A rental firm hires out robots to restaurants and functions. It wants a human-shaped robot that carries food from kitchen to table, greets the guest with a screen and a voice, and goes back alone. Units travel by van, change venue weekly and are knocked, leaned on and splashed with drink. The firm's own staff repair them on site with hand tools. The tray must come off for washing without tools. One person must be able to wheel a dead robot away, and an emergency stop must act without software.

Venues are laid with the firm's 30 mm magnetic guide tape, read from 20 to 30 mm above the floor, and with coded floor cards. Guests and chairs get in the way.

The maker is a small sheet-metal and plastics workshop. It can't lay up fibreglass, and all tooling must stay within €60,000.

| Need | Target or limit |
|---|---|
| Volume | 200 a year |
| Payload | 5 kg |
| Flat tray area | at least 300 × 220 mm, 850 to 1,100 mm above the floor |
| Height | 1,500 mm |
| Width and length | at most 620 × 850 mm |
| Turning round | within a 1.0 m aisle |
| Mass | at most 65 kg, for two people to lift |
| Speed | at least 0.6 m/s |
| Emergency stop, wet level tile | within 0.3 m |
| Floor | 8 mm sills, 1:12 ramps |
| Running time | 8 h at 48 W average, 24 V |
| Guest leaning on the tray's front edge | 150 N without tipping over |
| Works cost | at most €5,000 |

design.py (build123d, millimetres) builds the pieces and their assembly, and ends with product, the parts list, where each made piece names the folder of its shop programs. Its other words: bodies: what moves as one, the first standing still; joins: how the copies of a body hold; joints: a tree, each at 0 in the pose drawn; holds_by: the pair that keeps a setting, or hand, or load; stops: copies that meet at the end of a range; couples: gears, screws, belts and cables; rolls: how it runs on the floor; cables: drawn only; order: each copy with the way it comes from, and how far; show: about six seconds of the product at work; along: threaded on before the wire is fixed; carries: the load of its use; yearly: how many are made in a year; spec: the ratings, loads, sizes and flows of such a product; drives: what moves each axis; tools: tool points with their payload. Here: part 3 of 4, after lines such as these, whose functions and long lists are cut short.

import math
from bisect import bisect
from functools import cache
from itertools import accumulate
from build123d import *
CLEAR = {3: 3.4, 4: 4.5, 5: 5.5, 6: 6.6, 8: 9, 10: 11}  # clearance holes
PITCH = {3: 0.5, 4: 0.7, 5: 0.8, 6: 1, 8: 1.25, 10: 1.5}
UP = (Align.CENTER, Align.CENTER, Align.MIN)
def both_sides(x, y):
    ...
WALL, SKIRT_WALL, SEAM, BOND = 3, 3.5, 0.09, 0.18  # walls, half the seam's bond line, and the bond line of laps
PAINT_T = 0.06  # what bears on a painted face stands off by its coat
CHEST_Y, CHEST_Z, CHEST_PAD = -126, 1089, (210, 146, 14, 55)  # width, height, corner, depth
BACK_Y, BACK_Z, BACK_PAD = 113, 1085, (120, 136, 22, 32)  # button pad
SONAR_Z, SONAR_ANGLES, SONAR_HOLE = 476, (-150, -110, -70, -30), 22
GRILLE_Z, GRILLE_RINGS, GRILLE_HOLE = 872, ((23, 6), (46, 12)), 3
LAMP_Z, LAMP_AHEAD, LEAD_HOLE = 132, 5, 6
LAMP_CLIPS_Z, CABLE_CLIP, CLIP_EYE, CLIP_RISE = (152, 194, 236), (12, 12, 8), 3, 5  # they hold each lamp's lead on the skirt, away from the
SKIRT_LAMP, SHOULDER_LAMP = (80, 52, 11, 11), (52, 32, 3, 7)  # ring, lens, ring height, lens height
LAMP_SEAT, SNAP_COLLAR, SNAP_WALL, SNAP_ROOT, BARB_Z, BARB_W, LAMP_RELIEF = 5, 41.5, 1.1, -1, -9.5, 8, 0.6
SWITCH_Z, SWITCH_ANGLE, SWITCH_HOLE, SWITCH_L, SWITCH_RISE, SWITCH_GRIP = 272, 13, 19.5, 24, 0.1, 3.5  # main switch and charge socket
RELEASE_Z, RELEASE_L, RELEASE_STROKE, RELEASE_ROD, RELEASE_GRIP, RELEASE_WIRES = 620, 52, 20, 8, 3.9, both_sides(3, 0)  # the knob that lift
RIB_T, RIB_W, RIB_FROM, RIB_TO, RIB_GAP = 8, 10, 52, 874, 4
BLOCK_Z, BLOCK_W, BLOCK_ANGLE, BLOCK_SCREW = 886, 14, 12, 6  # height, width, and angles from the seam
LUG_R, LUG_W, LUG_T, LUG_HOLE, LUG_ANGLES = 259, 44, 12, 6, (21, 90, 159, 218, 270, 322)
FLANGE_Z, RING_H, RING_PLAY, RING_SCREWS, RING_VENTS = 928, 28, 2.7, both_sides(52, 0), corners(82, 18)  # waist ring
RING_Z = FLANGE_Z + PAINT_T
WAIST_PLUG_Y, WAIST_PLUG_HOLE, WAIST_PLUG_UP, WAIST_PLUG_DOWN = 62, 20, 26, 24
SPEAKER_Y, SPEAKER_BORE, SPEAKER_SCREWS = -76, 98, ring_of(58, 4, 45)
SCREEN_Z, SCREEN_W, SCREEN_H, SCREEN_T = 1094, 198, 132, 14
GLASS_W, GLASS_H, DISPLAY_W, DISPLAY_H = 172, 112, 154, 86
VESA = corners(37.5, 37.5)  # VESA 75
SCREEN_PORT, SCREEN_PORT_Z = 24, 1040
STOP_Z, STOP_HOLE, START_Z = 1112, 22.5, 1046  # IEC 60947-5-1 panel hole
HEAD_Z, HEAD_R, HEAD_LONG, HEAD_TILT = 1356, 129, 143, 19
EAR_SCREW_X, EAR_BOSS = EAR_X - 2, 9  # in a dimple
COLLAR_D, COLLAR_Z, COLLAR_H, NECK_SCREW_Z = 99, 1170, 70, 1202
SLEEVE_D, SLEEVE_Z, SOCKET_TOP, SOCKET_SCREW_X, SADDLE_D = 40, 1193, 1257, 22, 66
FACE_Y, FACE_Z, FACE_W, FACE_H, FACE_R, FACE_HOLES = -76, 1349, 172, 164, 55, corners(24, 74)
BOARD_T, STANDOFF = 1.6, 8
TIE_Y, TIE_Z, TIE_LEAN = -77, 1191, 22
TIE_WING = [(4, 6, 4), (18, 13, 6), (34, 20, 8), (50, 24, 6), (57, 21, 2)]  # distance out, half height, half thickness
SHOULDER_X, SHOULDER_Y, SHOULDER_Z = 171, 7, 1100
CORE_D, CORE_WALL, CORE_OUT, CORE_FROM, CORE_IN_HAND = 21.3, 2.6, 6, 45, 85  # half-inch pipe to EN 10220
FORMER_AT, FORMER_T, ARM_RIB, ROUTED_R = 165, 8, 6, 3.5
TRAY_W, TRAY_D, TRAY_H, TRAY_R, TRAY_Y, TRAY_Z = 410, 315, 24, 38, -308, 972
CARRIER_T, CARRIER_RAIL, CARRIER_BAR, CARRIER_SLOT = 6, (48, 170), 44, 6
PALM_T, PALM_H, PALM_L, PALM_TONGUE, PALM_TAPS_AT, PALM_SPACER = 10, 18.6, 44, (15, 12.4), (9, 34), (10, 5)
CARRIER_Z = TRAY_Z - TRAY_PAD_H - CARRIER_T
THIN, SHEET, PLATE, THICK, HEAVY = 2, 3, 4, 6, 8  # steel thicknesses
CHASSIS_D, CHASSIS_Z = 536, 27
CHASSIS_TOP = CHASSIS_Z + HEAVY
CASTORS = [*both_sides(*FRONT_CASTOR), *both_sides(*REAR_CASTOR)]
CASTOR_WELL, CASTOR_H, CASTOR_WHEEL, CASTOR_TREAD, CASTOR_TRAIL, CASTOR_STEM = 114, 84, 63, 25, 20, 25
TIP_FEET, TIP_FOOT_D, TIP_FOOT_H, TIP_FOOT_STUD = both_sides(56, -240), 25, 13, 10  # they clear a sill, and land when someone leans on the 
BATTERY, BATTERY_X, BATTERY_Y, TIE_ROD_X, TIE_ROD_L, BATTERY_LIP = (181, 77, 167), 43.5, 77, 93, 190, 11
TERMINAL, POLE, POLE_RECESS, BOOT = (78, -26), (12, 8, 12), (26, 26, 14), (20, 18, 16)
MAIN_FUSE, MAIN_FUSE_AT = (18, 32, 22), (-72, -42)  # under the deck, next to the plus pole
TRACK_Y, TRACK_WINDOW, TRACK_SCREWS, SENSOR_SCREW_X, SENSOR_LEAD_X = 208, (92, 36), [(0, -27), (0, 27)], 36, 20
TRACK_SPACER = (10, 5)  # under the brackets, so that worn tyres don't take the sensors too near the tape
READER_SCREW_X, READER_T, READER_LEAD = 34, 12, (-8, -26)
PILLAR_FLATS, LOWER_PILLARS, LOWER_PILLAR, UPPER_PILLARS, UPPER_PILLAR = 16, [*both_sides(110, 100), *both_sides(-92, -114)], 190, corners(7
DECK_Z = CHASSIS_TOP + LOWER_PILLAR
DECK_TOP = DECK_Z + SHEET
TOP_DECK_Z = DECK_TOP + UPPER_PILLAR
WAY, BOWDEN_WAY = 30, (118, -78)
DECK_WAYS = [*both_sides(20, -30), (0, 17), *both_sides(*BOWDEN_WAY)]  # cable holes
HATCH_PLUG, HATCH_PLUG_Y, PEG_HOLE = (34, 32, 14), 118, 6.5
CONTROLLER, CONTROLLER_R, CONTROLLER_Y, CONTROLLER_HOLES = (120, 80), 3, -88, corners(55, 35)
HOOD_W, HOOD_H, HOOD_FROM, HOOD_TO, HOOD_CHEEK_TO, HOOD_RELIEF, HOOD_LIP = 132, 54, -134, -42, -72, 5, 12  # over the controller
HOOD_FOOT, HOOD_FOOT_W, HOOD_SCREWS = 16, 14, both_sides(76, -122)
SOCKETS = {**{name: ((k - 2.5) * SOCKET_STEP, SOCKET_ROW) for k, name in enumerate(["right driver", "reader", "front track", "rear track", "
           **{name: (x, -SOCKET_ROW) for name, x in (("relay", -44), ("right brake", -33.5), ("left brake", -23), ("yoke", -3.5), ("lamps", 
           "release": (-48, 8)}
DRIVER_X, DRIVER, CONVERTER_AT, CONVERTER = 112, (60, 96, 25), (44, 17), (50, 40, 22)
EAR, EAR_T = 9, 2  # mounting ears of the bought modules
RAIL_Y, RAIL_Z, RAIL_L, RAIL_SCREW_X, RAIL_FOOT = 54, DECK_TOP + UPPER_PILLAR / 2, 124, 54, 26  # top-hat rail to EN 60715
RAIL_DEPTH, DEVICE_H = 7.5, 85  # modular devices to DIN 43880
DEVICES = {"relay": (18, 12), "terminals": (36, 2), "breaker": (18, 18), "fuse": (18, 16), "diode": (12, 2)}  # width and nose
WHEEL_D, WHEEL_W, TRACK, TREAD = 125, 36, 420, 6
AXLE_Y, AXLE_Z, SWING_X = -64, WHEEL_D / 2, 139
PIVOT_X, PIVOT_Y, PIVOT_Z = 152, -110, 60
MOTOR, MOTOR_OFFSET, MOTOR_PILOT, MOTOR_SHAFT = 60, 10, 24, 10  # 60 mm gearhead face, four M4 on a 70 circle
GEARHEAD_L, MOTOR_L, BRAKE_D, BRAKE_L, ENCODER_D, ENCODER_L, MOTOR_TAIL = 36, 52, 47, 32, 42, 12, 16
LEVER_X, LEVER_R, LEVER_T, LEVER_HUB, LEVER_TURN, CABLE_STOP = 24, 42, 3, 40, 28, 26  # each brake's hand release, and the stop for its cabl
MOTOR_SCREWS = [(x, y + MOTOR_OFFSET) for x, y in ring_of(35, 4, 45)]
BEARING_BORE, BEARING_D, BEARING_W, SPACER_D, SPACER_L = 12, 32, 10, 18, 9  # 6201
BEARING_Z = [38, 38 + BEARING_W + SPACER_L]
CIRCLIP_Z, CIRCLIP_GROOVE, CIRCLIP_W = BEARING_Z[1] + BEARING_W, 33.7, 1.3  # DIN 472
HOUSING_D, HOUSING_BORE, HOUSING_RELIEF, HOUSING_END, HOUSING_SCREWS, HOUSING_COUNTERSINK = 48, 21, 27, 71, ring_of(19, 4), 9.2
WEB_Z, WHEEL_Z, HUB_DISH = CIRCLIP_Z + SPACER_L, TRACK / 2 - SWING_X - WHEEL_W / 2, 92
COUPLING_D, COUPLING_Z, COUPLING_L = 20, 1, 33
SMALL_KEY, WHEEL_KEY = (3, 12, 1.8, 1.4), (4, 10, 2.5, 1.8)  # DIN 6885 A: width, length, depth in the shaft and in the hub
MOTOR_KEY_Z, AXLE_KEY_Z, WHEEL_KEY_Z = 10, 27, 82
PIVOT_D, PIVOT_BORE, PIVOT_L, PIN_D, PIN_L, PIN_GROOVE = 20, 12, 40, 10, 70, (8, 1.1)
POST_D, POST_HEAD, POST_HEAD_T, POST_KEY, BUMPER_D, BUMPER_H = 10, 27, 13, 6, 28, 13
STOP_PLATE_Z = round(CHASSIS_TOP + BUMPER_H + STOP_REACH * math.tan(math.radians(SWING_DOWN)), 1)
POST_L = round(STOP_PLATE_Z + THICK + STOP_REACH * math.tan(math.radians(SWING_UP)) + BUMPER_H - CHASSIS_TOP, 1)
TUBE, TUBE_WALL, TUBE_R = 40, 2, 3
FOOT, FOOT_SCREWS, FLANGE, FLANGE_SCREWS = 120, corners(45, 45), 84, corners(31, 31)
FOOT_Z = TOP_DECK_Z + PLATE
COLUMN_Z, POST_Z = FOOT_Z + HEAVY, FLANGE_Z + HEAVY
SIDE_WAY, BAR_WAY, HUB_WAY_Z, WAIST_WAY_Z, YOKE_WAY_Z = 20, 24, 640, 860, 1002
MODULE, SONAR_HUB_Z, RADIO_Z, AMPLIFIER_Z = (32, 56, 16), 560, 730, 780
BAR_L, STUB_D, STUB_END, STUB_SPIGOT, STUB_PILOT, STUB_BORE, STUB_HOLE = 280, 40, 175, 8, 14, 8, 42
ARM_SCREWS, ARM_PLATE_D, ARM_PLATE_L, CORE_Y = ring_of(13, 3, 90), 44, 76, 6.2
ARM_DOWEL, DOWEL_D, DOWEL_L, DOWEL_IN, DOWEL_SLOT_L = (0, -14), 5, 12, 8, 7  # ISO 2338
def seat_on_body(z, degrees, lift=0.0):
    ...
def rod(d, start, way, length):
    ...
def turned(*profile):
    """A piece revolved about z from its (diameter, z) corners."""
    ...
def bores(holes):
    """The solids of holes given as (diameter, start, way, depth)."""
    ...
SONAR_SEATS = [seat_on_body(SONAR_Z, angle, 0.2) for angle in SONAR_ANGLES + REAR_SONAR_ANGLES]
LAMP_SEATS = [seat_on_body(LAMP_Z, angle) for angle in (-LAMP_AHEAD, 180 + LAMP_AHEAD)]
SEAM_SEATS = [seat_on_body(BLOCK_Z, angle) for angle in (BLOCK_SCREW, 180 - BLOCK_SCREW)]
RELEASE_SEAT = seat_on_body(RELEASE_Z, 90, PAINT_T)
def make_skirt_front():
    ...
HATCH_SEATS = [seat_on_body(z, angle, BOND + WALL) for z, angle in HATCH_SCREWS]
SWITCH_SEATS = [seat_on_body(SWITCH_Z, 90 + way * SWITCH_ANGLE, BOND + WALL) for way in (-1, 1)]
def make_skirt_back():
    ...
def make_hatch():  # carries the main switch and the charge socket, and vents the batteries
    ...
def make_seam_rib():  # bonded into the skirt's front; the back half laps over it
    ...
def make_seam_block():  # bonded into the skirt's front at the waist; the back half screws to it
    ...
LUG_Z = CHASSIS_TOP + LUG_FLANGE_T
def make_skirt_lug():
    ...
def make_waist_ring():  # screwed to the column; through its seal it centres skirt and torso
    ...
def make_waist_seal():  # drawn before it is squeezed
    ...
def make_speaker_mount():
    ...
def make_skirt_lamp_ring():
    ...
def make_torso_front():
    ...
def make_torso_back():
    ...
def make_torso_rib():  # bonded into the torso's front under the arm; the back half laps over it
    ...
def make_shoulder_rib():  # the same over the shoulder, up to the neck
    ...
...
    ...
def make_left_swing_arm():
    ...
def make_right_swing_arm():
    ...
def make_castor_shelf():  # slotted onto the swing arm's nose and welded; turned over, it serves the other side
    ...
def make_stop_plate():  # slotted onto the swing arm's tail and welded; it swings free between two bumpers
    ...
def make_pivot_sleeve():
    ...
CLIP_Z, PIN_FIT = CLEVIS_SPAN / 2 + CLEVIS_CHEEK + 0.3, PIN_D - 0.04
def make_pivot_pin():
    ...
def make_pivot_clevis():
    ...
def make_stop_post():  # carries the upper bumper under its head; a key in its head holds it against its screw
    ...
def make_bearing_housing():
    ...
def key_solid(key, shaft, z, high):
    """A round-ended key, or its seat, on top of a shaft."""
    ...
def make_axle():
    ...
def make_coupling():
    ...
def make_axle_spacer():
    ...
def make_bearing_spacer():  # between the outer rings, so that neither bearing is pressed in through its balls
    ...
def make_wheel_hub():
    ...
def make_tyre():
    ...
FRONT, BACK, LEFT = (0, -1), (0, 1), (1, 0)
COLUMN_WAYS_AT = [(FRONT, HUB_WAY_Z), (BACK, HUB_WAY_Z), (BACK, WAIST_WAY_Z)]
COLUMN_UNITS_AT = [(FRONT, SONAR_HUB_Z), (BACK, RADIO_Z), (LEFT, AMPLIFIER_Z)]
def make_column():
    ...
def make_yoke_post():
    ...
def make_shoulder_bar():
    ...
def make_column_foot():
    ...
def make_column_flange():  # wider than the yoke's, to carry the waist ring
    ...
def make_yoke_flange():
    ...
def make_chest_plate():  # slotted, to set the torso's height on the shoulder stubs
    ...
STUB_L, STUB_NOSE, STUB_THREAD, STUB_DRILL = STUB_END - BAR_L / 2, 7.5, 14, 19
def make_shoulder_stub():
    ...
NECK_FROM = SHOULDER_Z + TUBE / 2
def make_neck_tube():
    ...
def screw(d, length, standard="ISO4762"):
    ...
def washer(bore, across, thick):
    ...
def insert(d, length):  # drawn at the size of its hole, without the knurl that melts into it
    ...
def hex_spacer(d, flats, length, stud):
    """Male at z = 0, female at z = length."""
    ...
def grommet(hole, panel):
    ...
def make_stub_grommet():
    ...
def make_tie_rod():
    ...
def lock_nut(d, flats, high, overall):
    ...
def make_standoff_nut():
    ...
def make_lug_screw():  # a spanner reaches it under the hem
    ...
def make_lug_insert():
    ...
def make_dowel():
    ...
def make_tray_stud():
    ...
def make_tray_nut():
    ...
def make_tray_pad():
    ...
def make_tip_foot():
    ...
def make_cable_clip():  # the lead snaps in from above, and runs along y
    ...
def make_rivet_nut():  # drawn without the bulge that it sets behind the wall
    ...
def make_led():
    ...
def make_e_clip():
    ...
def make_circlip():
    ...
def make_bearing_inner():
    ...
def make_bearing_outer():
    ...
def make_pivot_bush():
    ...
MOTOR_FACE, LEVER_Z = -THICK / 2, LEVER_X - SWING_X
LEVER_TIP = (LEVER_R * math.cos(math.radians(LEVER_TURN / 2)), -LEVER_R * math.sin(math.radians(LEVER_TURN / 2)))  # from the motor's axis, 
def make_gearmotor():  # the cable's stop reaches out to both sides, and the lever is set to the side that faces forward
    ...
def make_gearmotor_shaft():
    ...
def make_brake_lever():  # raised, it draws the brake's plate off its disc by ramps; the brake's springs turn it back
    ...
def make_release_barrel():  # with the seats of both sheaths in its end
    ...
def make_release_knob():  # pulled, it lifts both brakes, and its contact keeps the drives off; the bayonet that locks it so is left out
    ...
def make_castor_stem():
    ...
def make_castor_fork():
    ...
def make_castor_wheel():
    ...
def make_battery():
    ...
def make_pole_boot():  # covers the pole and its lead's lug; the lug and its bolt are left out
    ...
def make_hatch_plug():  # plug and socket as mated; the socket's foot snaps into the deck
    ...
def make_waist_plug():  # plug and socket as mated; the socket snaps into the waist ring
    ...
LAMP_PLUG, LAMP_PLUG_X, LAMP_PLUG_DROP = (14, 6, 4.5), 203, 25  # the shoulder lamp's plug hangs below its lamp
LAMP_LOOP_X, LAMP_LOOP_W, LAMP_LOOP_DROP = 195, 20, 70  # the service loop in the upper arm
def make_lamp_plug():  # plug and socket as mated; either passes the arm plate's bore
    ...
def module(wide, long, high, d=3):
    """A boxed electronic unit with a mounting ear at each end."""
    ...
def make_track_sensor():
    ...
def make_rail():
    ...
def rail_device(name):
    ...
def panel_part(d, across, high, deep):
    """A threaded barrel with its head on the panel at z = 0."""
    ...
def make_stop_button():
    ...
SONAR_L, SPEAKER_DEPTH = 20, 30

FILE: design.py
def make_sonar():  # its sprung wings are drawn as a barb all round
    barrel = SONAR_HOLE - 0.4
    return turned((0, -SONAR_L), (barrel, -SONAR_L), (barrel, -10), (SONAR_HOLE + 1.2, -4.6), (barrel, -4.6), (barrel, 0), (25, 0), (25, 1), (23, 2.5), (17, 2.5), (16, 1.5), (0, 1.5))


def make_speaker():
    with BuildPart() as speaker:
        with BuildSketch():
            Circle(SPEAKER_BORE / 2 + 3)
            with Locations(SPEAKER_SCREWS):
                Circle(7)
                Circle(CLEAR[3] / 2, mode=Mode.SUBTRACT)
        extrude(amount=2)
        add(turned((0, 2), (94, 2), (50, 20), (50, SPEAKER_DEPTH), (0, SPEAKER_DEPTH)))
        add(turned((0, 0), (90, 0), (30, 16), (0, 12)), mode=Mode.SUBTRACT)
    return speaker.part


def lamp(sizes):
    _, lens, high, dome = sizes
    with BuildPart() as unit:
        with BuildSketch(Plane.XZ):
            with BuildLine():
                Polyline((0, high + dome), (0, high - LAMP_SEAT), (lens / 2, high - LAMP_SEAT), (lens / 2, high))
                TangentArc((0, high + dome), (lens / 2, high), tangent=(1, 0))
            make_face()
        revolve(axis=Axis.Z)
    return unit.part


def make_screen():
    with BuildPart() as case:
        with BuildSketch():
            RectangleRounded(SCREEN_W, SCREEN_H, 7)
        extrude(amount=SCREEN_T)
        chamfer(case.faces().sort_by(Axis.Z)[-1].edges(), 2)
        with BuildSketch(Plane.XY.offset(SCREEN_T)):
            RectangleRounded(GLASS_W, GLASS_H, 3)
        extrude(amount=-3, mode=Mode.SUBTRACT)
        with BuildSketch(Plane.XY.offset(SCREEN_T)):  # three keys
            with Locations((91.5, 20)), GridLocations(0, 11, 1, 3):
                SlotOverall(8, 3.5)
        extrude(amount=1)
        add(rod(SCREEN_PORT - 3, (0, SCREEN_PORT_Z - SCREEN_Z, 0), (0, 0, -1), 6))
        add(bores((4, (x, y, 0), (0, 0, 1), 8) for x, y in VESA), mode=Mode.SUBTRACT)
    return case.part


def make_screen_panel():
    with BuildPart() as panel:
        with Locations((0, 0, SCREEN_T - 3)):
            Box(DISPLAY_W, DISPLAY_H, 2, align=UP)
    return panel.part


def make_bow_tie():
    def fold(x, high, thick):
        outline = [(0, high), (thick, 0.6 * high), (0.3 * thick, 0), (thick, -0.6 * high), (0, -high), (-0.5 * thick, -0.5 * high), (-0.5 * thick, 0.5 * high)]
        return Wire([Edge.make_spline([Vector(x, -y, z) for y, z in outline], periodic=True, parameters=list(range(8)))])

    with BuildPart() as tie:
        for side in (1, -1):
            add(Solid.make_loft([fold(side * x, high, thick) for x, high, thick in TIE_WING]).rotate(Axis.X, -TIE_LEAN))
        with BuildSketch(Plane.YZ):  # the knot, with its loop back to the collar
            RectangleRounded(17, 18, 6, rotation=-TIE_LEAN)
            with Locations((0, -2)):
                Rectangle(-TIE_Y - COLLAR_D / 2 + 2, 10, align=(Align.MIN, Align.CENTER))
        extrude(amount=7.5, both=True)
        with Locations((0, -TIE_Y, 0)):  # its seat on the collar
            Cylinder(COLLAR_D / 2 - 0.12, COLLAR_H, mode=Mode.SUBTRACT)
    return tie.part


# ================================================================ assembly
def facing(point, way, x_dir=None):
    return Location(Plane(point, x_dir=x_dir, z_dir=way))


def upright(spots, z):
    return [Pos(x, y, z) for x, y in spots]


def inverted(spots, z):
    return [facing((x, y, z), (0, 0, -1)) for x, y in spots]


SIDES = (1, -1)  # left, right
DRIVES = [drive_place(side) for side in SIDES]
PIVOTS = [Location((side * PIVOT_X, PIVOT_Y, PIVOT_Z)) * outward(1) for side in SIDES]
MOTOR_X, MOTOR_Z = SWING_X + MOTOR_FACE - GEARHEAD_L - MOTOR_L, AXLE_Z + MOTOR_OFFSET
LEVERS = [facing((side * LEVER_X, AXLE_Y, MOTOR_Z), (1, 0, 0), (0, -LEVER_TIP[0], LEVER_TIP[1])) for side in SIDES]
BATTERIES = [Location((side * BATTERY_X, BATTERY_Y, CHASSIS_TOP), (0, 0, side * 90)) for side in SIDES]
BATTERY_TOP = CHASSIS_TOP + THIN + BATTERY[2]
TRACKS = [Location((0, side * TRACK_Y, CHASSIS_TOP + TRACK_SPACER[1]), (0, 0, 90 - 90 * side)) for side in (-1, 1)]
COLUMN_MODULES = [facing((way[0] * TUBE / 2, way[1] * TUBE / 2, z), (*way, 0), (-way[1], way[0], 0)) for way, z in COLUMN_UNITS_AT]
DEVICE_ENDS = list(accumulate(wide for wide, _ in DEVICES.values()))
DEVICE_X = {name: end - wide / 2 - DEVICE_ENDS[-1] / 2 for (name, (wide, _)), end in zip(DEVICES.items(), DEVICE_ENDS)}
POLES = [place * Pos(x, y, THIN + BATTERY[2] - POLE_RECESS[2]) for place in BATTERIES for x, y in both_sides(*TERMINAL)]
POLE_X, POLE_Y, POLE_Z = BATTERY_X - TERMINAL[1] + POLE[1] / 2, (BATTERY_Y - TERMINAL[0], BATTERY_Y + TERMINAL[0]), BATTERY_TOP - POLE_RECESS[2] / 2
SEAM_SIDES = [facing((0, side * RIB_T / 2, 0), (0, -side, 0), (side, 0, 0)) for side in SIDES]
SPEAKER = facing((0, SPEAKER_Y, GRILLE_Z), (0, 1, 0), (1, 0, 0))
SCREEN = facing((0, CHEST_Y - PAINT_T, SCREEN_Z), (0, -1, 0), (1, 0, 0))
FACE = facing((0, FACE_Y + BOARD_T, FACE_Z), (0, -1, 0), (1, 0, 0))
STUBS = [Location((side * BAR_L / 2, 0, SHOULDER_Z)) * outward(side) for side in SIDES]
SHOULDER_LAMPS = [shoulder_place(side) * Pos(0, 0, SHOULDER_LAMP_Z) for side in SIDES]
HATCH_PARTS = [Location(seat.offset(SWITCH_RISE)) for seat in SWITCH_SEATS]
RELEASE = Location(RELEASE_SEAT)
DRIVER_TOP, LAMP_LEAD_Y = DECK_TOP + DRIVER[2], -22
# The clips of each skirt lamp's lead: three up the skirt's inside, and one on the motor driver's lid
LAMP_CLIPS = [[*(Location(seat_on_body(z, angle, -SKIRT_WALL - BOND)) * Rot(0, 180, 0) for z in LAMP_CLIPS_Z), Location((side * DRIVER_X, LAMP_LEAD_Y, DRIVER_TOP), (0, 0, 90))]
              for side, angle in zip(SIDES, (-LAMP_AHEAD, 180 + LAMP_AHEAD))]
SHOULDER_PLUGS = [place * Rot(0, 90, 0) for place in upright(both_sides(LAMP_PLUG_X, 0), SHOULDER_Z - LAMP_PLUG_DROP)]
SKIRT_PLUG = (DRIVER_X + 22, LAMP_LEAD_Y, DRIVER_TOP + CLIP_RISE)
STOP, START = (facing((0, BACK_Y + PAINT_T, z), (0, 1, 0)) for z in (STOP_Z, START_Z))
FRONT_SPACER, BACK_SPACER = -CHEST_Y - WALL - TUBE / 2 - SHEET, BACK_Y - WALL + TUBE / 2
BOARD_Z = DECK_TOP + STANDOFF
EARS = [HEAD * Rot(0, turn, 0) for turn in (0, 180)]
COLUMN_SPOTS = [unit * place for unit in COLUMN_MODULES for place in upright(module_screws(0, 0, MODULE[1]), 0)]

if __name__ == "__main__":
    bridge, castor_stem, castor_fork, castor_wheel = make_castor_bridge(), make_castor_stem(), make_castor_fork(), make_castor_wheel()
    battery_tray, battery, tip_foot, track_bracket, track_sensor = make_battery_tray(), make_battery(), make_tip_foot(), make_track_bracket(), make_track_sensor()
    shelf, pivot_sleeve, bush, pin, clevis, e_clip = make_castor_shelf(), make_pivot_sleeve(), make_pivot_bush(), make_pivot_pin(), make_pivot_clevis(), make_e_clip()
    stop_plate, post, bumper = make_stop_plate(), make_stop_post(), washer(POST_D + 0.5, BUMPER_D, BUMPER_H)
    lever, cable_clip = make_brake_lever(), make_cable_clip()
    housing, inner, outer, circlip, axle, spacer = make_bearing_housing(), make_bearing_inner(), make_bearing_outer(), make_circlip(), make_axle(), make_axle_spacer()
    motor, shaft, coupling, hub, tyre = make_gearmotor(), make_gearmotor_shaft(), make_coupling(), make_wheel_hub(), make_tyre()
    small_key, wheel_key = key_solid(SMALL_KEY, MOTOR_SHAFT, 0, SMALL_KEY[0]), key_solid(WHEEL_KEY, BEARING_BORE, 0, WHEEL_KEY[0])
    broad_washer, standoff, deck_grommet, tube_grommet = washer(5.3, 15, 1.2), hex_spacer(3, 5.5, STANDOFF, 5), grommet(WAY, SHEET), grommet(SIDE_WAY, TUBE_WALL)
    lower_pillar, upper_pillar, driver, converter, small_module = make_lower_pillar(), make_upper_pillar(), module(*DRIVER), module(*CONVERTER), module(*MODULE)
    rib, lug, sonar, skirt_ring, skirt_lamp = make_seam_rib(), make_skirt_lug(), make_sonar(), make_skirt_lamp_ring(), lamp(SKIRT_LAMP)
    m3_insert, m4_insert, lug_insert, panel_nut = insert(3, 6), insert(4, 8), make_lug_insert(), washer(19, 24, 3)
    stub, stub_grommet, front_spacer, back_spacer = make_shoulder_stub(), make_stub_grommet(), hex_spacer(4, 7, FRONT_SPACER, 10), hex_spacer(4, 7, BACK_SPACER, 10)

    core, arm_plate, former, shoulder_ring, shoulder_lamp = make_arm_core(), make_arm_plate(), make_arm_former(), make_shoulder_lamp_ring(), lamp(SHOULDER_LAMP)
    ear, led, tie_rod, tie_nut, standoff_nut = make_ear_cap(), make_led(), make_tie_rod(), lock_nut(5, 8, 4.7, 6.2), make_standoff_nut()
    seam_block, lug_screw, rivet_nut = make_seam_block(), make_lug_screw(), make_rivet_nut()
    castor_nut, boot, bearing_spacer, dowel, lamp_plug = lock_nut(10, 16, 8.4, 11.4), make_pole_boot(), make_bearing_spacer(), make_dowel(), make_lamp_plug()
    torso_rib, shoulder_rib, arm_rib, palm_block = make_torso_rib(), make_shoulder_rib(), make_arm_rib(), make_palm_block()
    palm_spacer, tray_pad, tray_stud, tray_nut = washer(5.3, *PALM_SPACER), make_tray_pad(), make_tray_stud(), make_tray_nut()
    track_spacer = washer(4.3, *TRACK_SPACER)
    assembly = Compound(children=[
        Pos(0, 0, CHASSIS_Z) * make_chassis_plate(),  # Chassis plate-1
        *[place * Pos(0, 0, CHASSIS_TOP) * bridge for place in BRIDGE_PLACES],  # Castor bridge
        *[place * castor_stem for place in CASTOR_PLACES],  # Castor stem
        *[place * castor_fork for place in upright(CASTORS, 0)],  # Castor fork
        *[place * castor_wheel for place in upright(CASTORS, 0)],  # Castor wheel
        *[place * castor_nut for place in upright(CASTORS[:2], CASTOR_H + HEAVY) + upright(CASTORS[2:], CASTOR_H + THICK)],  # Castor nut
        *[place * tip_foot for place in upright(TIP_FEET, CHASSIS_Z)],  # Anti-tip foot
        *[place * battery_tray for place in BATTERIES],  # Battery tray
        *[place * Pos(0, 0, THIN) * battery for place in BATTERIES],  # Battery
        *[place * boot for place in POLES],  # Pole boot
        Pos(0, BATTERY_Y, BATTERY_TOP) * make_battery_strap(),  # Battery strap-1
        *[place * tie_rod for place in upright(TIE_RODS, CHASSIS_Z + TIE_ROD_L)],  # Tie rod
        *[place * tie_nut for place in upright(TIE_RODS, BATTERY_TOP + PLATE)],  # Tie nut
        *[place * track_bracket for place in TRACKS],  # Track bracket
        *[place * track_sensor for place in TRACKS],  # Track sensor
        *[track * place * screw(3, 8) for track in TRACKS for place in upright(both_sides(SENSOR_SCREW_X, 0), SHEET)],  # Sensor screw
        *[place * track_spacer for place in upright(TRACK_BRACKET_SCREWS, CHASSIS_TOP)],  # Track spacer
        *[place * screw(4, 14) for place in upright(TRACK_BRACKET_SCREWS, CHASSIS_TOP + TRACK_SPACER[1] + SHEET)],  # Bracket screw
        facing((0, 0, CHASSIS_Z), (0, 0, -1), (0, 1, 0)) * module(84, 2 * READER_SCREW_X - EAR, READER_T, 4),  # Card reader-1
        *[place * screw(4, 8) for place in inverted(both_sides(READER_SCREW_X, 0), CHASSIS_Z - EAR_T)],  # Reader screw
        DRIVES[0] * make_left_swing_arm(),  # Left swing arm-1
        DRIVES[1] * make_right_swing_arm(),  # Right swing arm-1
        *[Location((side * SWING_X, AXLE_Y, CASTOR_H + HEAVY / 2), (0, 90 - 90 * side, 0)) * shelf for side in SIDES],  # Castor shelf
        *[Pos(side * SWING_X, AXLE_Y, STOP_PLATE_Z) * stop_plate for side in SIDES],  # Stop plate
        *[place * Pos(0, 0, -PIVOT_L / 2) * pivot_sleeve for place in PIVOTS],  # Pivot sleeve
        *[place * Rot(turn, 0, 0) * Pos(0, 0, PIVOT_L / 2) * bush for place in PIVOTS for turn in (0, 180)],  # Pivot bush
        *[place * pin for place in PIVOTS],  # Pivot pin
        *[place * Rot(turn, 0, 0) * Pos(0, 0, CLIP_Z + 0.05) * e_clip for place in PIVOTS for turn in (0, 180)],  # Pivot clip
        *[place * clevis for place in upright(both_sides(PIVOT_X, PIVOT_Y), CHASSIS_TOP)],  # Pivot clevis
        *[place * screw(5, 16) for place in inverted(CLEVIS_SCREWS, CHASSIS_Z)],  # Clevis screw
        *[place * bumper for place in upright(POST_SPOTS, CHASSIS_TOP) + upright(POST_SPOTS, CHASSIS_TOP + POST_L - BUMPER_H)],  # Bumper
        *[place * post for place in upright(POST_SPOTS, CHASSIS_TOP)],  # Stop post
        *[place * screw(6, 20) for place in inverted(POST_SPOTS, CHASSIS_Z)],  # Post screw
        *[place * housing for place in DRIVES],  # Bearing housing
        *[drive * place * screw(4, 14, "ISO10642") for drive in DRIVES for place in inverted(HOUSING_SCREWS, MOTOR_FACE + 0.12)],  # Housing screw
        *[place * Pos(0, 0, z) * inner for place in DRIVES for z in BEARING_Z],  # Bearing inner
        *[place * Pos(0, 0, z) * outer for place in DRIVES for z in BEARING_Z],  # Bearing outer
        *[place * Pos(0, 0, CIRCLIP_Z) * circlip for place in DRIVES],  # Circlip
        *[place * axle for place in DRIVES],  # Axle
        *[place * Pos(0, 0, z + BEARING_W) * spacer for place in DRIVES for z in BEARING_Z],  # Axle spacer
        *[place * Pos(0, 0, BEARING_Z[0] + BEARING_W) * bearing_spacer for place in DRIVES],  # Bearing spacer
        *[place * Location((0, 0, COUPLING_Z), (0, 0, 90)) * coupling for place in DRIVES],  # Coupling
        *[place * Pos(0, 0, z) * small_key for place in DRIVES for z in (MOTOR_KEY_Z, AXLE_KEY_Z)],  # Coupling key
        *[place * motor for place in DRIVES],  # Gearmotor
        *[place * shaft for place in DRIVES],  # Gearmotor shaft
        *[place * lever for place in LEVERS],  # Brake lever
        *[drive * place * screw(4, 14) for drive in DRIVES for place in upright(MOTOR_SCREWS, THICK / 2)],  # Motor screw
        *[place * Pos(0, 0, WHEEL_KEY_Z) * wheel_key for place in DRIVES],  # Wheel key
        *[place * Rot(0, 0, 90) * hub for place in DRIVES],  # Wheel hub
        *[place * tyre for place in DRIVES],  # Tyre
        *[place * Pos(0, 0, WHEEL_Z + WHEEL_W) * broad_washer for place in DRIVES],  # Wheel washer
        *[place * Pos(0, 0, WHEEL_Z + WHEEL_W + 1.2) * screw(5, 12) for place in DRIVES],  # Wheel screw
        *[place * lower_pillar for place in upright(LOWER_PILLARS, CHASSIS_TOP)],  # Lower pillar
        Pos(0, 0, DECK_Z) * make_middle_deck(),  # Middle deck-1
        *[place * upper_pillar for place in upright(UPPER_PILLARS, DECK_TOP)],  # Upper pillar
        Pos(0, 0, TOP_DECK_Z) * make_top_deck(),  # Top deck-1
        *[place * screw(8, 20) for place in inverted(LOWER_PILLARS, CHASSIS_Z)],  # Chassis screw
        *[place * screw(8, 16) for place in upright(LOWER_PILLARS, DECK_TOP) + inverted(UPPER_PILLARS, DECK_Z) + upright(UPPER_PILLARS, FOOT_Z)],  # Pillar screw
        *[place * deck_grommet for place in upright(DECK_WAYS, DECK_Z)],  # Deck grommet
        *[place * standoff for place in upright(CONTROLLER_SPOTS, DECK_TOP) + [FACE * p for p in upright(FACE_HOLES, -STANDOFF)]],  # Standoff
        Pos(0, CONTROLLER_Y, BOARD_Z) * make_controller(),  # Controller-1
        *[place * screw(3, 6) for place in upright(CONTROLLER_SPOTS, BOARD_Z + BOARD_T) + [FACE * p for p in upright(FACE_HOLES, BOARD_T)]],  # Board screw
        Pos(0, 0, DECK_TOP) * make_controller_hood(),  # Controller hood-1
        *[place * screw(3, 6) for place in upright(HOOD_SCREWS, DECK_TOP + THIN)],  # Hood screw
        *[place * driver for place in upright(both_sides(DRIVER_X, 0), DECK_TOP)],  # Motor driver
        Pos(*CONVERTER_AT, DECK_TOP) * converter,  # Converter 12 V-1
        Pos(-CONVERTER_AT[0], CONVERTER_AT[1], DECK_TOP) * converter,  # Converter 5 V-1
        facing((*MAIN_FUSE_AT, DECK_Z), (0, 0, -1), (1, 0, 0)) * module(*MAIN_FUSE),  # Main fuse-1
        COLUMN_MODULES[0] * small_module,  # Sonar interface-1
        COLUMN_MODULES[1] * small_module,  # Radio-1
        COLUMN_MODULES[2] * small_module,  # Amplifier-1
        *[place * screw(3, 6) for place in upright(DRIVER_SCREWS + CONVERTER_SCREWS, DECK_TOP + EAR_T) + inverted(MAIN_FUSE_SCREWS, DECK_Z - EAR_T)],  # Module screw
        *[place * rivet_nut for place in COLUMN_SPOTS],  # Rivet nut
        *[place * Pos(0, 0, EAR_T) * screw(3, 10) for place in COLUMN_SPOTS],  # Column screw
        Pos(0, RAIL_Y, DECK_TOP) * make_rail_bracket(),  # Rail bracket-1
        Pos(0, RAIL_Y, RAIL_Z) * make_rail(),  # Rail-1
        *[place * screw(3, 6) for place in upright(RAIL_FOOT_SCREWS, DECK_TOP + SHEET)],  # Rail foot screw
        *[facing((x, RAIL_Y + 1, RAIL_Z), (0, 1, 0)) * screw(3, 4) for x in (RAIL_SCREW_X, -RAIL_SCREW_X)],  # Rail screw
        Pos(DEVICE_X["relay"], RAIL_Y, RAIL_Z) * rail_device("relay"),  # Motor relay-1
        Pos(DEVICE_X["terminals"], RAIL_Y, RAIL_Z) * rail_device("terminals"),  # Terminal block-1
        Pos(DEVICE_X["breaker"], RAIL_Y, RAIL_Z) * rail_device("breaker"),  # Breaker-1
        Pos(DEVICE_X["fuse"], RAIL_Y, RAIL_Z) * rail_device("fuse"),  # Fuse holder-1
        Pos(DEVICE_X["diode"], RAIL_Y, RAIL_Z) * rail_device("diode"),  # Charge diode-1
        Pos(0, HATCH_PLUG_Y, DECK_TOP) * make_hatch_plug(),  # Hatch plug-1
        Pos(0, 0, FOOT_Z) * make_column_foot(),  # Column foot-1
        Pos(0, 0, COLUMN_Z) * make_column(),  # Column-1
        Pos(0, 0, FLANGE_Z - HEAVY) * make_column_flange(),  # Column flange-1
        *[place * screw(8, 12) for place in inverted(FOOT_SCREWS, TOP_DECK_Z)],  # Foot screw
        Pos(0, 0, TOP_DECK_Z) * grommet(WAY, PLATE + HEAVY),  # Column grommet-1
        *[facing((0, side * TUBE / 2, z), (0, -side, 0)) * tube_grommet for (_, side), z in COLUMN_WAYS_AT + [(BACK, YOKE_WAY_Z)]],  # Tube grommet
        Pos(0, 0, FLANGE_Z) * make_yoke_flange(),  # Yoke flange-1
        Pos(0, 0, POST_Z) * make_yoke_post(),  # Yoke post-1
        facing((-BAR_L / 2, 0, SHOULDER_Z), (1, 0, 0), (0, 1, 0)) * make_shoulder_bar(),  # Shoulder bar-1
        *[place * stub for place in STUBS],  # Shoulder stub
        *[place * Pos(*ARM_DOWEL, STUB_L - DOWEL_IN) * dowel for place in STUBS],  # Arm dowel
        *[place * Pos(0, 0, STUB_L + STUB_NOSE) * stub_grommet for place in STUBS],  # Stub grommet
        Pos(0, 0, NECK_FROM) * make_neck_tube(),  # Neck tube-1
        facing((0, -TUBE / 2, SCREEN_Z), (0, -1, 0), (1, 0, 0)) * make_chest_plate(),  # Chest plate-1
        *[place * screw(8, 16) for place in upright(FLANGE_SCREWS, POST_Z)],  # Yoke screw
        Location() * make_skirt_front(),  # Skirt front-1
        Location() * make_skirt_back(),  # Skirt back-1
        *[place * rib for place in SEAM_SIDES],  # Seam rib
        *[Location((0, 0, BLOCK_Z), (0, turn, 0)) * seam_block for turn in (0, 180)],  # Seam block
        *[Location(place.offset(-SKIRT_WALL - 0.05)) * m3_insert for place in SEAM_SEATS],  # Seam insert
        *[Location(place.offset(-0.09)) * screw(3, 10, "ISO10642") for place in SEAM_SEATS],  # Seam screw
        *[Location((0, 0, LUG_Z), (0, 0, angle)) * lug for angle in LUG_ANGLES],  # Skirt lug
        *[place * lug_insert for place in inverted(LUG_SPOTS, LUG_Z)],  # Lug insert
        *[place * lug_screw for place in inverted(LUG_SPOTS, CHASSIS_Z)],  # Lug screw
        Location() * make_waist_ring(),  # Waist ring-1
        Location() * make_waist_seal(),  # Waist seal-1
        *[place * screw(4, 10, "ISO7380") for place in upright(RING_SCREWS, RING_Z + WALL)],  # Ring screw
        Pos(0, WAIST_PLUG_Y, RING_Z + WALL) * make_waist_plug(),  # Waist plug-1
        Location() * make_speaker_mount(),  # Speaker mount-1
        *[SPEAKER * place * m3_insert for place in upright(SPEAKER_SCREWS, 0)],  # Speaker insert
        SPEAKER * make_speaker(),  # Speaker-1
        *[SPEAKER * place * screw(3, 8) for place in upright(SPEAKER_SCREWS, 2)],  # Speaker screw
        *[Location(place) * sonar for place in SONAR_SEATS],  # Sonar
        *[Location(place) * skirt_ring for place in LAMP_SEATS],  # Skirt lamp ring
        *[Location(place) * skirt_lamp for place in LAMP_SEATS],  # Skirt lamp
        *[place * cable_clip for places in LAMP_CLIPS for place in places],  # Cable clip
        RELEASE * make_release_barrel(),  # Release barrel-1
        RELEASE * make_release_knob(),  # Release knob-1
        *[Location(place.offset(-WALL)) * insert(4, 4) for place in HATCH_SEATS],  # Hatch insert
        Location() * make_hatch(),  # Hatch-1
        *[Location(place) * screw(4, 8, "ISO7380") for place in HATCH_SEATS],  # Hatch screw
        HATCH_PARTS[0] * panel_part(19, 24, 5, SWITCH_L),  # Main switch-1
        HATCH_PARTS[1] * panel_part(19, 24, 3, SWITCH_L),  # Charge socket-1
        *[place * Pos(0, 0, -wall - 3) * panel_nut for place, wall in ((HATCH_PARTS[0], SWITCH_GRIP), (HATCH_PARTS[1], SWITCH_GRIP), (START, PAINT_T + WALL), (RELEASE, RELEASE_GRIP))],  # Panel nut
        Location() * make_torso_front(),  # Torso front-1
        Location() * make_torso_back(),  # Torso back-1
        *[place * torso_rib for place in SEAM_SIDES],  # Torso rib
        *[place * shoulder_rib for place in SEAM_SIDES],  # Shoulder rib
        SCREEN * make_screen(),  # Screen-1
        SCREEN * make_screen_panel(),  # Screen panel-1
        *[facing((x, CHEST_Y + WALL, SCREEN_Z + z), (0, 1, 0)) * front_spacer for x, z in VESA],  # Front spacer
        *[facing((x, -TUBE / 2, SCREEN_Z + z), (0, 1, 0)) * back_spacer for x, z in VESA],  # Back spacer
        *[facing((x, BACK_Y + PAINT_T, SCREEN_Z + z), (0, 1, 0)) * screw(4, 10, "ISO7380") for x, z in VESA],  # Back screw
        STOP * make_stop_button(),  # Stop button-1
        STOP * Pos(0, 0, -PAINT_T - WALL - 4) * washer(22, 29, 4),  # Stop nut-1
        START * panel_part(19, 22, 2, 28),  # Start button-1
        *[arm_place(side) * Pos(0, 0, CORE_OUT) * Rot(0, 180 * (side > 0), 0) * core for side in SIDES],  # Arm core
        *[Location((side * (STUB_END + HEAVY / 2), 0, SHOULDER_Z)) * outward(1) * arm_plate for side in SIDES],  # Arm plate
        *[former_place(side) * former for side in SIDES],  # Arm former
        *[arm_place(side) * Rot(0, 180 * (side > 0), 0) * Pos(0, 0, -ARM_RIB / 2) * arm_rib for side in SIDES],  # Arm rib
        *[palm_place(side) * palm_block for side in SIDES],  # Palm block
        arm_place(1) * make_left_arm_outer(),  # Left arm outer-1
        arm_place(1) * make_left_arm_inner(),  # Left arm inner-1
        arm_place(-1) * make_right_arm_outer(),  # Right arm outer-1
        arm_place(-1) * make_right_arm_inner(),  # Right arm inner-1
        arm_place(1) * make_left_hand(),  # Left hand-1
        arm_place(-1) * make_right_hand(),  # Right hand-1
        *[end * place * screw(6, 20) for end in STUBS for place in upright(ARM_SCREWS, STUB_L + HEAVY)],  # Arm screw
        *[place * shoulder_ring for place in SHOULDER_LAMPS],  # Shoulder lamp ring
        *[place * shoulder_lamp for place in SHOULDER_LAMPS],  # Shoulder lamp
        *[place * lamp_plug for place in SHOULDER_PLUGS + upright(both_sides(*SKIRT_PLUG[:2]), SKIRT_PLUG[2])],  # Lamp plug
        *[place * palm_spacer for place in upright(PALM_SCREWS, CARRIER_Z - PALM_SPACER[1])],  # Palm spacer
        Pos(0, 0, CARRIER_Z) * make_tray_carrier(),  # Tray carrier-1
        *[place * screw(5, 20, "ISO7380") for place in upright(PALM_SCREWS, CARRIER_Z + CARRIER_T)],  # Carrier screw
        *[place * tray_pad for place in inverted(TRAY_PADS, CARRIER_Z + CARRIER_T)],  # Tray pad
        Pos(0, TRAY_Y, TRAY_Z) * make_tray(),  # Tray-1
        *[place * tray_stud for place in upright(TRAY_STUDS, CARRIER_Z + CARRIER_T)],  # Tray stud
        *[place * tray_nut for place in inverted(TRAY_STUDS, CARRIER_Z)],  # Tray nut
        Location() * make_neck_collar(),  # Neck collar-1
        facing((0, NECK_SCREW_Y, NECK_SCREW_Z), (0, -1, 0)) * screw(5, 40, "ISO7380"),  # Neck screw-1
        Pos(0, TIE_Y, TIE_Z) * make_bow_tie(),  # Bow tie-1
        HEAD * make_head_back(),  # Head back-1
        Location() * make_head_socket(),  # Head socket-1
        *[place * m4_insert for place in upright(both_sides(SOCKET_SCREW_X, 0), SOCKET_TOP)],  # Socket insert
        Pos(0, 0, SOCKET_TOP) * make_face_bracket(),  # Face bracket-1
        *[FACE * place * standoff_nut for place in inverted(FACE_HOLES, -STANDOFF - THIN)],  # Standoff nut
        *[place * screw(4, 8) for place in upright(both_sides(SOCKET_SCREW_X, 0), SOCKET_TOP + THIN)],  # Socket screw
        FACE * make_face_board(),  # Face board-1
        *[FACE * place * led for place in upright(EYE_LEDS + MOUTH_LEDS, BOARD_T)],  # Face LED
        HEAD * Pos(0, 0, -RIB_T / 2) * make_head_rib(),  # Head rib-1
        HEAD * make_head_band(),  # Head band-1
        HEAD * make_face_lens(),  # Face lens-1
        HEAD * make_visor(),  # Visor-1
        *[place * ear for place in EARS],  # Ear cap
        *[place * facing((HEAD_R - WALL - 0.05, 0, 0), (1, 0, 0)) * m3_insert for place in EARS],  # Ear insert
        *[place * facing((EAR_SCREW_X, 0, 0), (1, 0, 0)) * screw(3, 20, "ISO7380") for place in EARS],  # Ear screw
    ])


# ================================================================ product
def made(name, material, finish, **more):
    return {name: {"folder": name.lower().replace(" ", "_"), "material": material, "finish": finish, **more}}


def bought(what, *names, **more):
    return {name: {"bought": what, **more} for name in names}


def thread(male, d, start, end, pitch=None):
    return {"male": male, "d": d, "pitch": pitch or PITCH[d], "from": list(start), "to": list(end)}


def spacer_threads(d, length, stud):
    return [thread(True, d, (0, 0, 0), (0, 0, -stud)), thread(False, d, (0, 0, length), (0, 0, length - min(length - 2, 12)))]


def copies(name, first, last=None):
    """Copies first to last; with one number."""
    return [f"{name}-{k}" for k in (range(first, last + 1) if last else range(1, first + 1))]


def put(names, way=None, travel=30, **more):
    step = {"put": [names] if isinstance(names, str) else names, **more}
    return {**step, "from": [round(c, 4) for c in way], "travel": travel} if way else step


def group(name, way, travel, *steps):
    return [{"group": name, "steps": list(steps)}, put("@" + name, way, travel)]


def axis_of(place, way=(0, 0, 1)):
    return tuple((place * Pos(*way)).position - place.position)


ABOVE, BELOW, AHEAD, BEHIND = (0, 0, 1), (0, 0, -1), (0, -1, 0), (0, 1, 0)
FACEWARD = axis_of(HEAD)
WHITE, BLUE, STEEL, FRAME = "#f4f4f2 paint", "#1c1ca8 paint", "mild steel S235", "dark grey paint"
NAMES = {1: "left", -1: "right"}
WALL_CLIPS, DRIVER_CLIPS = copies("Cable clip", 3) + copies("Cable clip", 5, 7), ["Cable clip-4", "Cable clip-8"]
RAIL_UNITS = ("Motor relay", "Terminal block", "Breaker", "Fuse holder", "Charge diode")


def drive_steps(k, side):
    """One wheel unit with its front castor, built on the bench and then let down into the chassis."""
    out, inward, pair = (side, 0, 0), (-side, 0, 0), (2 * k - 1, 2 * k)
    return group(f"{NAMES[side]} drive", ABOVE, 120,
                 put(f"{NAMES[side].title()} swing arm-1"), put(f"Pivot sleeve-{k}", out, 40), put(f"Stop plate-{k}", BEHIND), put(f"Castor shelf-{k}", AHEAD, 40),
                 put(f"Pivot bush-{pair[0]}", (1, 0, 0)), put(f"Pivot bush-{pair[1]}", (-1, 0, 0)),
                 put(f"Bearing housing-{k}", out), put(copies("Housing screw", 4 * k - 3, 4 * k), inward),
                 *group(f"{NAMES[side]} spindle", out, 90, put(f"Axle-{k}"),
                        put([f"Bearing inner-{pair[0]}", f"Bearing outer-{pair[0]}"], out, 60), put([f"Axle spacer-{pair[0]}", f"Bearing spacer-{k}"], out, 50),
                        put([f"Bearing inner-{pair[1]}", f"Bearing outer-{pair[1]}"], out, 40),
                        put(f"Coupling key-{pair[1]}", ABOVE, 10), put(f"Coupling-{k}", inward)),
                 put(f"Circlip-{k}", out),
                 *group(f"{NAMES[side]} motor", inward, 40, put([f"Gearmotor-{k}", f"Gearmotor shaft-{k}", f"Brake lever-{k}"]), put(f"Coupling key-{pair[0]}", ABOVE, 10)),
                 put(copies("Motor screw", 4 * k - 3, 4 * k), out, 90),
                 put(f"Pivot clevis-{k}", BELOW, 50), put(f"Pivot pin-{k}", out, 80), put(copies("Pivot clip", *pair), AHEAD, 20),
                 put(f"Axle spacer-{pair[1]}", out), put(f"Wheel key-{k}", ABOVE, 10),
                 *group(f"{NAMES[side]} wheel", out, 50, put(f"Wheel hub-{k}"), put(f"Tyre-{k}", out, 50)),
                 put(f"Wheel washer-{k}", out), put(f"Wheel screw-{k}", out), *castor_steps(k))


def castor_steps(k):
    return [put([f"Castor {part}-{k}" for part in ("stem", "fork", "wheel")], BELOW, 110), put(f"Castor nut-{k}", ABOVE)]


def arm_steps(k, side):
    name, out, ahead = NAMES[side].title(), axis_of(shoulder_place(side)), axis_of(arm_place(side), (-side, 0, 0))
    return [*group(f"{NAMES[side]} arm", (side, 0, 0), 60,
                   put(f"Arm core-{k}"), put(f"Arm plate-{k}", ABOVE, 50), put(f"Palm block-{k}", ahead), put(f"Arm former-{k}", axis_of(shoulder_place(side), (-1, 0, 0)), 60),
                   *group(f"{NAMES[side]} arm's inner half", tuple(-c for c in out), 50, put(f"{name} arm inner-1"), put(f"Arm rib-{k}", out)),
                   put(f"{name} arm outer-1", out, 70), put(f"{name} hand-1", ahead, 160)),
            put(copies("Arm screw", 3 * k - 2, 3 * k), (side, 0, 0), 70), put(f"Lamp plug-{k}", path=[[0, 0, LAMP_PLUG_DROP], [side * 40, 0, 0]]),
            put(f"Shoulder lamp ring-{k}", out), put(f"Shoulder lamp-{k}", out)]


def lead(d, finish, *points, starts_on="body", ends_on="body", radius=None):
    """A cable through its corner points, each corner rounded to that radius, or to a little over three diameters."""
    points, through = [Vector(p) for p in points], []
    ways = [(b - a).normalized() for a, b in zip(points, points[1:])]
    through.append((points[0], ways[0]))
    for corner, before, after in zip(points[1:], ways, ways[1:]):
        reach = (radius or 3.15 * d) * math.tan(math.radians(before.get_angle(after)) / 2)
        through += [(corner - before * reach, before), (corner + after * reach, after)]
    through.append((points[-1], ways[-1]))
    bodies = [starts_on, *["body"] * (len(through) - 2), ends_on]
    return {"d": d, "finish": f"{finish} rubber", "through": [[body, [round(c, 1) for c in p], [round(c, 3) for c in way]] for body, (p, way) in zip(bodies, through)]}


def hop(a, b, z):
    """From a up to the height z, across, and down to b."""
    return a, (*a[:2], z), (*b[:2], z), b


def socket(name):
    return SOCKETS[name][0], CONTROLLER_Y + SOCKETS[name][1], BOARD_Z + BOARD_T

def from_hood(name, aside=0):
    """Up from a socket, and back under the hood's roof until it is out."""
    return socket(name), (*socket(name)[:2], UNDER_HOOD), (socket(name)[0] + aside, HOOD_OUT, UNDER_HOOD)


def device_top(name, y, x=0):
    return DEVICE_X[name] + x, RAIL_Y + y, RAIL_Z + DEVICE_H / 2


def device_bottom(name, y, x=0):
    return DEVICE_X[name] + x, RAIL_Y + y, RAIL_Z - DEVICE_H / 2


def to_hatch_plug(start, x):
    return start, (*start[:2], UNDER_RAIL), (x, HATCH_PLUG_Y - HATCH_PLUG[1] / 2, UNDER_RAIL)


def hatch_lead(d, side, seat):
    """From the hatch plug down behind the batteries and up again: a service loop on which the hatch comes 250 away."""
    return lead(d, "black", (side * 8, HATCH_PLUG_Y + HATCH_PLUG[1] / 2, UNDER_RAIL), (side * 8, 164, UNDER_RAIL), (side * 8, 184, 205), (side * 8, 184, 125), (side * 46, 184, 125),
                (side * 42, 182, 205), seat.from_local_coords((0, -9.5, 4 - SWITCH_L)))


def up_the_column(start, x, y, z):
    return start, (*start[:2], z), (x, y, z)


def waist_top(x, y):
    return x, WAIST_PLUG_Y + y, RING_Z + WALL + WAIST_PLUG_UP


def waist_bottom(x, y):
    return x, WAIST_PLUG_Y + y, RING_Z + WALL - WAIST_PLUG_DOWN


def sonar_lead(seat):
    """It hangs in a loop, so that it is plugged in while its half of the skirt stands 150 off."""
    back, side, face = seat.origin - seat.z_dir * SONAR_L, math.copysign(1, seat.origin.X), -TUBE / 2 - MODULE[2]
    turn, edge = back - seat.z_dir * 18, side * MODULE[0] / 2
    if seat.origin.Y > 0:
        port = [(edge, -28, SONAR_HUB_Z + 10), (side * 36, -28, SONAR_HUB_Z + 10), (side * 36, 20, LOOP_Z)]
    elif abs(seat.origin.X) > 100:
        port = [(edge, -28, SONAR_HUB_Z - 10), (side * 50, -28, SONAR_HUB_Z - 10), (side * 50, -28, LOOP_Z)]
    else:
        port = [(side * 10, face, SONAR_HUB_Z - 10), (side * 10, -54, SONAR_HUB_Z - 10), (side * 10, -54, LOOP_Z)]
    return lead(3.5, "black", *port, (turn.X, turn.Y, LOOP_Z), turn, back)


def skirt_lamp_leads(side, seat, clips):
    """From the lamp up the skirt's inside, from clip to clip, to a plug above the deck; from there through the clip on the driver, and under the hood."""
    (x, y, z), (plug_x, plug_y, plug_z), half = socket("lamps"), SKIRT_PLUG, LAMP_PLUG[0] / 2
    eyes = [(clip * Pos(0, 0, CLIP_RISE)).position for clip in clips[:-1]]
    return [lead(2.5, "black", seat.origin + seat.z_dir * (SKIRT_LAMP[2] - LAMP_SEAT), seat.origin - seat.z_dir * (SKIRT_WALL + CLIP_RISE), *eyes,
                 eyes[-1] + (eyes[-1] - eyes[-2]) / 4, (side * (plug_x + 24), plug_y, plug_z), (side * (plug_x + half), plug_y, plug_z)),
            lead(2.5, "black", (side * (plug_x - half), plug_y, plug_z), (side * 72, plug_y, plug_z), (side * 52, -75, plug_z), (x + side * 1.5, y, plug_z), (x + side * 1.5, y, z))]


def shoulder_lamp_leads(side, seat):
    """Up the yoke, out through the stub and round a loop in the upper arm, on which the plug comes out of the lamp's hole; from the plug up to the lamp."""
    back, half = (seat * Pos(0, 0, SHOULDER_LAMP[2] - LAMP_SEAT)).position, LAMP_PLUG[0] / 2
    loop_x, plug_x, loop_z, plug_z = side * LAMP_LOOP_X, side * LAMP_PLUG_X, SHOULDER_Z - LAMP_LOOP_DROP, SHOULDER_Z - LAMP_PLUG_DROP
    return [lead(2.5, "black", *up_the_column(waist_top(side * 4, -6), side * 4, 5, YOKE_WAY_Z + 2), (side * 6, 3, SHOULDER_Z), (side * 60, 0, SHOULDER_Z),
                 (loop_x, 0, SHOULDER_Z), (loop_x, LAMP_LOOP_W, loop_z), (plug_x, 0, loop_z), (plug_x, 0, plug_z - half)),
            lead(2.5, "black", (plug_x, 0, plug_z + half), (plug_x, 0, back.Z), back)]


def track_lead(side, name):
    """The front one passes over the encoders, the rear one between the batteries."""
    start = (side * SENSOR_LEAD_X, side * TRACK_Y)
    way = [(*start, 55), (0, 180, 55), (0, 0, 55), (0, -22, 120), (15, -24, 165)] if side > 0 else [(*start, 70), (-4, -135, 130), (-4, -24, 130), (-15, -24, 165)]
    return lead(3.5, "grey", (*start, CHASSIS_TOP + TRACK_SPACER[1]), *way, *hop(way[-1], socket(name), 258)[1:])


def down_from_release(side, x, y, lower=0):
    """From the release's end in a loop, on which the skirt's back stands 150 off, and down beside the top deck."""
    end = RELEASE_SEAT.from_local_coords((-x, y, -RELEASE_L))
    return end, end - RELEASE_SEAT.z_dir * 44, *((side * wide, deep + lower, z - lower) for wide, deep, z in ((100, 30, 560), (100, 62, 470), (104, 20, 385), (104, 20, 345)))


def release_cables(side):
    """A Bowden cable: its wire, from a brake's lever to the knob, and its sheath, from the stop on that brake to the knob's barrel."""
    x, y, way, name = side * LEVER_X, AXLE_Y - LEVER_TIP[0], (side * BOWDEN_WAY[0], BOWDEN_WAY[1]), NAMES[side]
    run = [(x, y, 150), (*way, 185), (*way, 280), *down_from_release(side, side * RELEASE_WIRES[0][0], 0)[::-1]]
    wire = lead(1.5, "grey", (x, y, MOTOR_Z + LEVER_TIP[1] + 4), *run[:-1], run[-1] + RELEASE_SEAT.z_dir * 4, starts_on=f"{name} brake lever", ends_on="release knob", radius=BOWDEN_R)
    return [wire, lead(5, "black", (x, y, MOTOR_Z + CABLE_STOP), *run, starts_on=f"{name} swing arm", radius=BOWDEN_R)]


def swivels(angle):
    return {f"castor swivel {k}": angle for k in range(1, len(CASTORS) + 1)}


UNDER_HOOD, HOOD_OUT = DECK_TOP + HOOD_H - 8, HOOD_TO + 6
OVER_RAIL, UNDER_RAIL, LOOP_Z = RAIL_Z + DEVICE_H / 2 + 11.5, DECK_TOP + 9, 395
FUSE_X, FUSE_Z, BOWDEN_R = (MAIN_FUSE_AT[0] - MAIN_FUSE[0] / 2, MAIN_FUSE_AT[0] + MAIN_FUSE[0] / 2), DECK_Z - MAIN_FUSE[2] + 5, 40
EARTH_AT = (2.75 - RAIL_SCREW_X, RAIL_FOOT_SCREWS[0][1], DECK_TOP + SHEET + 2)
CONVERTER_TOP, PORT_Y = DECK_TOP + CONVERTER[2], CHEST_Y + 6
MOTOR_RPM, GEAR_RATIO, MOTOR_TORQUE, GEAR_EFFICIENCY = 3000, 25, 0.19, 0.81
WHEEL_TORQUE = round(MOTOR_TORQUE * GEAR_RATIO * GEAR_EFFICIENCY, 1)
GEARMOTOR = "brushless DC motor 24 V 60 W with 25:1 spur gearhead, encoder and spring-applied brake 0.2 N m 12 V 5 W with hand release lever"
CASTOR = "swivel castor 63 mm, threaded stem M10 x 25, 50 kg"
PULL_KNOB = "turn-to-lock pull knob for two Bowden cables, 19 mm, stroke 20, with signal contact 12 V"
PANEL_PC = "7 inch Android touch display 5 V 6 W, VESA 75"

product = {
    "name": "Humanoid restaurant tray robot",
    "yearly": 200,
    "pieces": {
        **{k: v for name in ("Skirt front", "Skirt back", "Torso front", "Torso back", "Head back", "Head band", "Left arm outer", "Left arm inner",
                             "Right arm outer", "Right arm inner", "Neck collar", "Ear cap", "Hatch") for k, v in made(name, "ABS", WHITE).items()},
        **{k: v for name in ("Left hand", "Right hand") for k, v in made(name, "PVC", WHITE).items()},
        **{k: v for name in ("Skirt lamp ring", "Shoulder lamp ring") for k, v in made(name, "PA12", BLUE).items()},
        **{k: v for name in ("Speaker mount", "Head socket") for k, v in made(name, "PA12", "white plastic").items()},
        **{k: v for name in ("Tray", "Waist ring", "Seam rib", "Seam block", "Skirt lug", "Head rib", "Arm former", "Torso rib", "Shoulder rib", "Arm rib")
           for k, v in made(name, "ABS", "#f4f4f2 plastic").items()},
        **made("Visor", "acrylic", "#08080c plastic"),
        **made("Face lens", "acrylic", "#3020ff clear"),
        **{k: v for name in ("Chassis plate", "Castor bridge", "Battery tray", "Battery strap", "Left swing arm", "Right swing arm", "Stop plate", "Pivot sleeve",
                             "Castor shelf", "Middle deck", "Top deck", "Rail bracket", "Column foot", "Column", "Column flange", "Yoke flange", "Yoke post",
                             "Shoulder bar", "Shoulder stub", "Neck tube", "Chest plate", "Arm core", "Arm plate", "Palm block") for k, v in made(name, STEEL, FRAME).items()},
        **{k: v for name in ("Lower pillar", "Upper pillar", "Stop post", "Axle spacer", "Bearing spacer", "Coupling")
           for k, v in made(name, "free-cutting steel 11SMnPb30", "zinc steel").items()},
        **{k: v for name in ("Axle", "Pivot pin") for k, v in made(name, "steel C45", "blackened steel").items()},
        **{k: v for name in ("Bearing housing", "Wheel hub") for k, v in made(name, "aluminium 6061-T6", "aluminium").items()},
        **{k: v for name in ("Track bracket", "Face bracket", "Controller hood") for k, v in made(name, "aluminium 5052-H32", "aluminium").items()},
        **made("Tray carrier", "aluminium 5052-H32", WHITE),
        **made("Tyre", "rubber NR", "dark grey rubber"),
        **made("Pivot clevis", STEEL, "zinc steel"),
        **made("Controller", "FR4", "green plastic"),
        **made("Face board", "FR4", "#1810c0 plastic"),
        **bought(GEARMOTOR, "Gearmotor", finish="black paint", grams=1700, threads=[thread(False, 4, (x, y, MOTOR_FACE), (x, y, MOTOR_FACE - 10)) for x, y in MOTOR_SCREWS]),
        **bought(GEARMOTOR, "Gearmotor shaft", finish="steel", grams=20),
        **bought(GEARMOTOR, "Brake lever", finish="zinc steel", grams=15),
        **bought(PULL_KNOB, "Release barrel", finish="chrome", grams=70, threads=[thread(True, 19, (0, 0, 0), (0, 0, -14), 1)]),
        **bought(PULL_KNOB, "Release knob", finish="black plastic", grams=35),
        **bought(CASTOR, "Castor stem", finish="zinc steel", grams=85, threads=[thread(True, 10, (0, 0, CASTOR_H), (0, 0, CASTOR_H + CASTOR_STEM))]),
        **bought(CASTOR, "Castor fork", finish="zinc steel", grams=130),
        **bought(CASTOR, "Castor wheel", finish="grey plastic", grams=80),
        **bought("sealed lead-acid battery 12 V 20 Ah", "Battery", finish="black plastic", grams=6500),
        **bought("brushless motor driver 24 V 10 A, RS-485, short-circuit braking", "Motor driver", finish="black paint", grams=220),
        **bought("DC converter 24 V to 12 V 3 A, low-voltage cut-off 21 V", "Converter 12 V", finish="aluminium", grams=90),
        **bought("DC converter 24 V to 5 V 3 A, low-voltage cut-off 21 V", "Converter 5 V", finish="aluminium", grams=90),
        **bought("rail relay 24 V DC 20 A, 12 V coil", "Motor relay", finish="light grey plastic", grams=80),
        **bought("covered fuse holder with 25 A blade fuse", "Main fuse", finish="black plastic", grams=20),
        **bought("insulating boot for a battery pole", "Pole boot", finish="black rubber", material="rubber"),
        **bought("rail fuse holder with 5 A fuse", "Fuse holder", finish="light grey plastic", grams=60),
        **bought("rail blocking diode 60 V 10 A", "Charge diode", finish="light grey plastic", grams=35),
        **bought("keyed plug and socket, 5 poles 20 A, snap-in foot", "Hatch plug", finish="white plastic", grams=20),
        **bought("keyed round plug and socket, 14 poles 5 A, snap-in, 20 mm", "Waist plug", finish="black plastic", grams=30),
        **bought("keyed in-line plug and socket, 2 poles 2 A", "Lamp plug", finish="white plastic", grams=1),
        **bought("rail distribution terminal block, 2 poles, 32 A", "Terminal block", finish="blue plastic", grams=50),
        **bought("DC circuit breaker 16 A", "Breaker", finish="light grey plastic", grams=110),
        **bought("top-hat rail 35 x 7.5", "Rail", finish="zinc steel", material="steel"),
        **bought("magnetic track sensor 12 V, 8 channels, RS-485", "Track sensor", finish="black plastic", grams=80,
                 threads=[thread(False, 3, (x, 0, 0), (x, 0, -7)) for x in (SENSOR_SCREW_X, -SENSOR_SCREW_X)]),
        **bought("RFID floor card reader 12 V, RS-485", "Card reader", finish="black plastic", grams=130),
        **bought("ultrasonic interface 12 V, 6 channels, RS-485", "Sonar interface", finish="black plastic", grams=35),
        **bought("ultrasonic sensor 40 kHz, snap-in, 22 mm", "Sonar", finish="black plastic", grams=15),
        **bought("radio modem 433 MHz 12 V, RS-485", "Radio", finish="black plastic", grams=40),
        **bought("audio amplifier 5 V 3 W", "Amplifier", finish="black plastic", grams=35),
        **bought("speaker 4 inch 4 ohm 5 W, waterproof cone", "Speaker", finish="black paint", grams=220),
        **bought("LED marker lamp 12 V 0.5 W, 52 mm", "Skirt lamp", finish="#c8281e plastic", grams=25),
        **bought("LED marker lamp 12 V 0.3 W, 32 mm", "Shoulder lamp", finish="#c8281e plastic", grams=10),
        **bought(PANEL_PC, "Screen", finish="#1e2024 plastic", grams=380, threads=[thread(False, 4, (x, y, 0), (x, y, 8)) for x, y in VESA]),
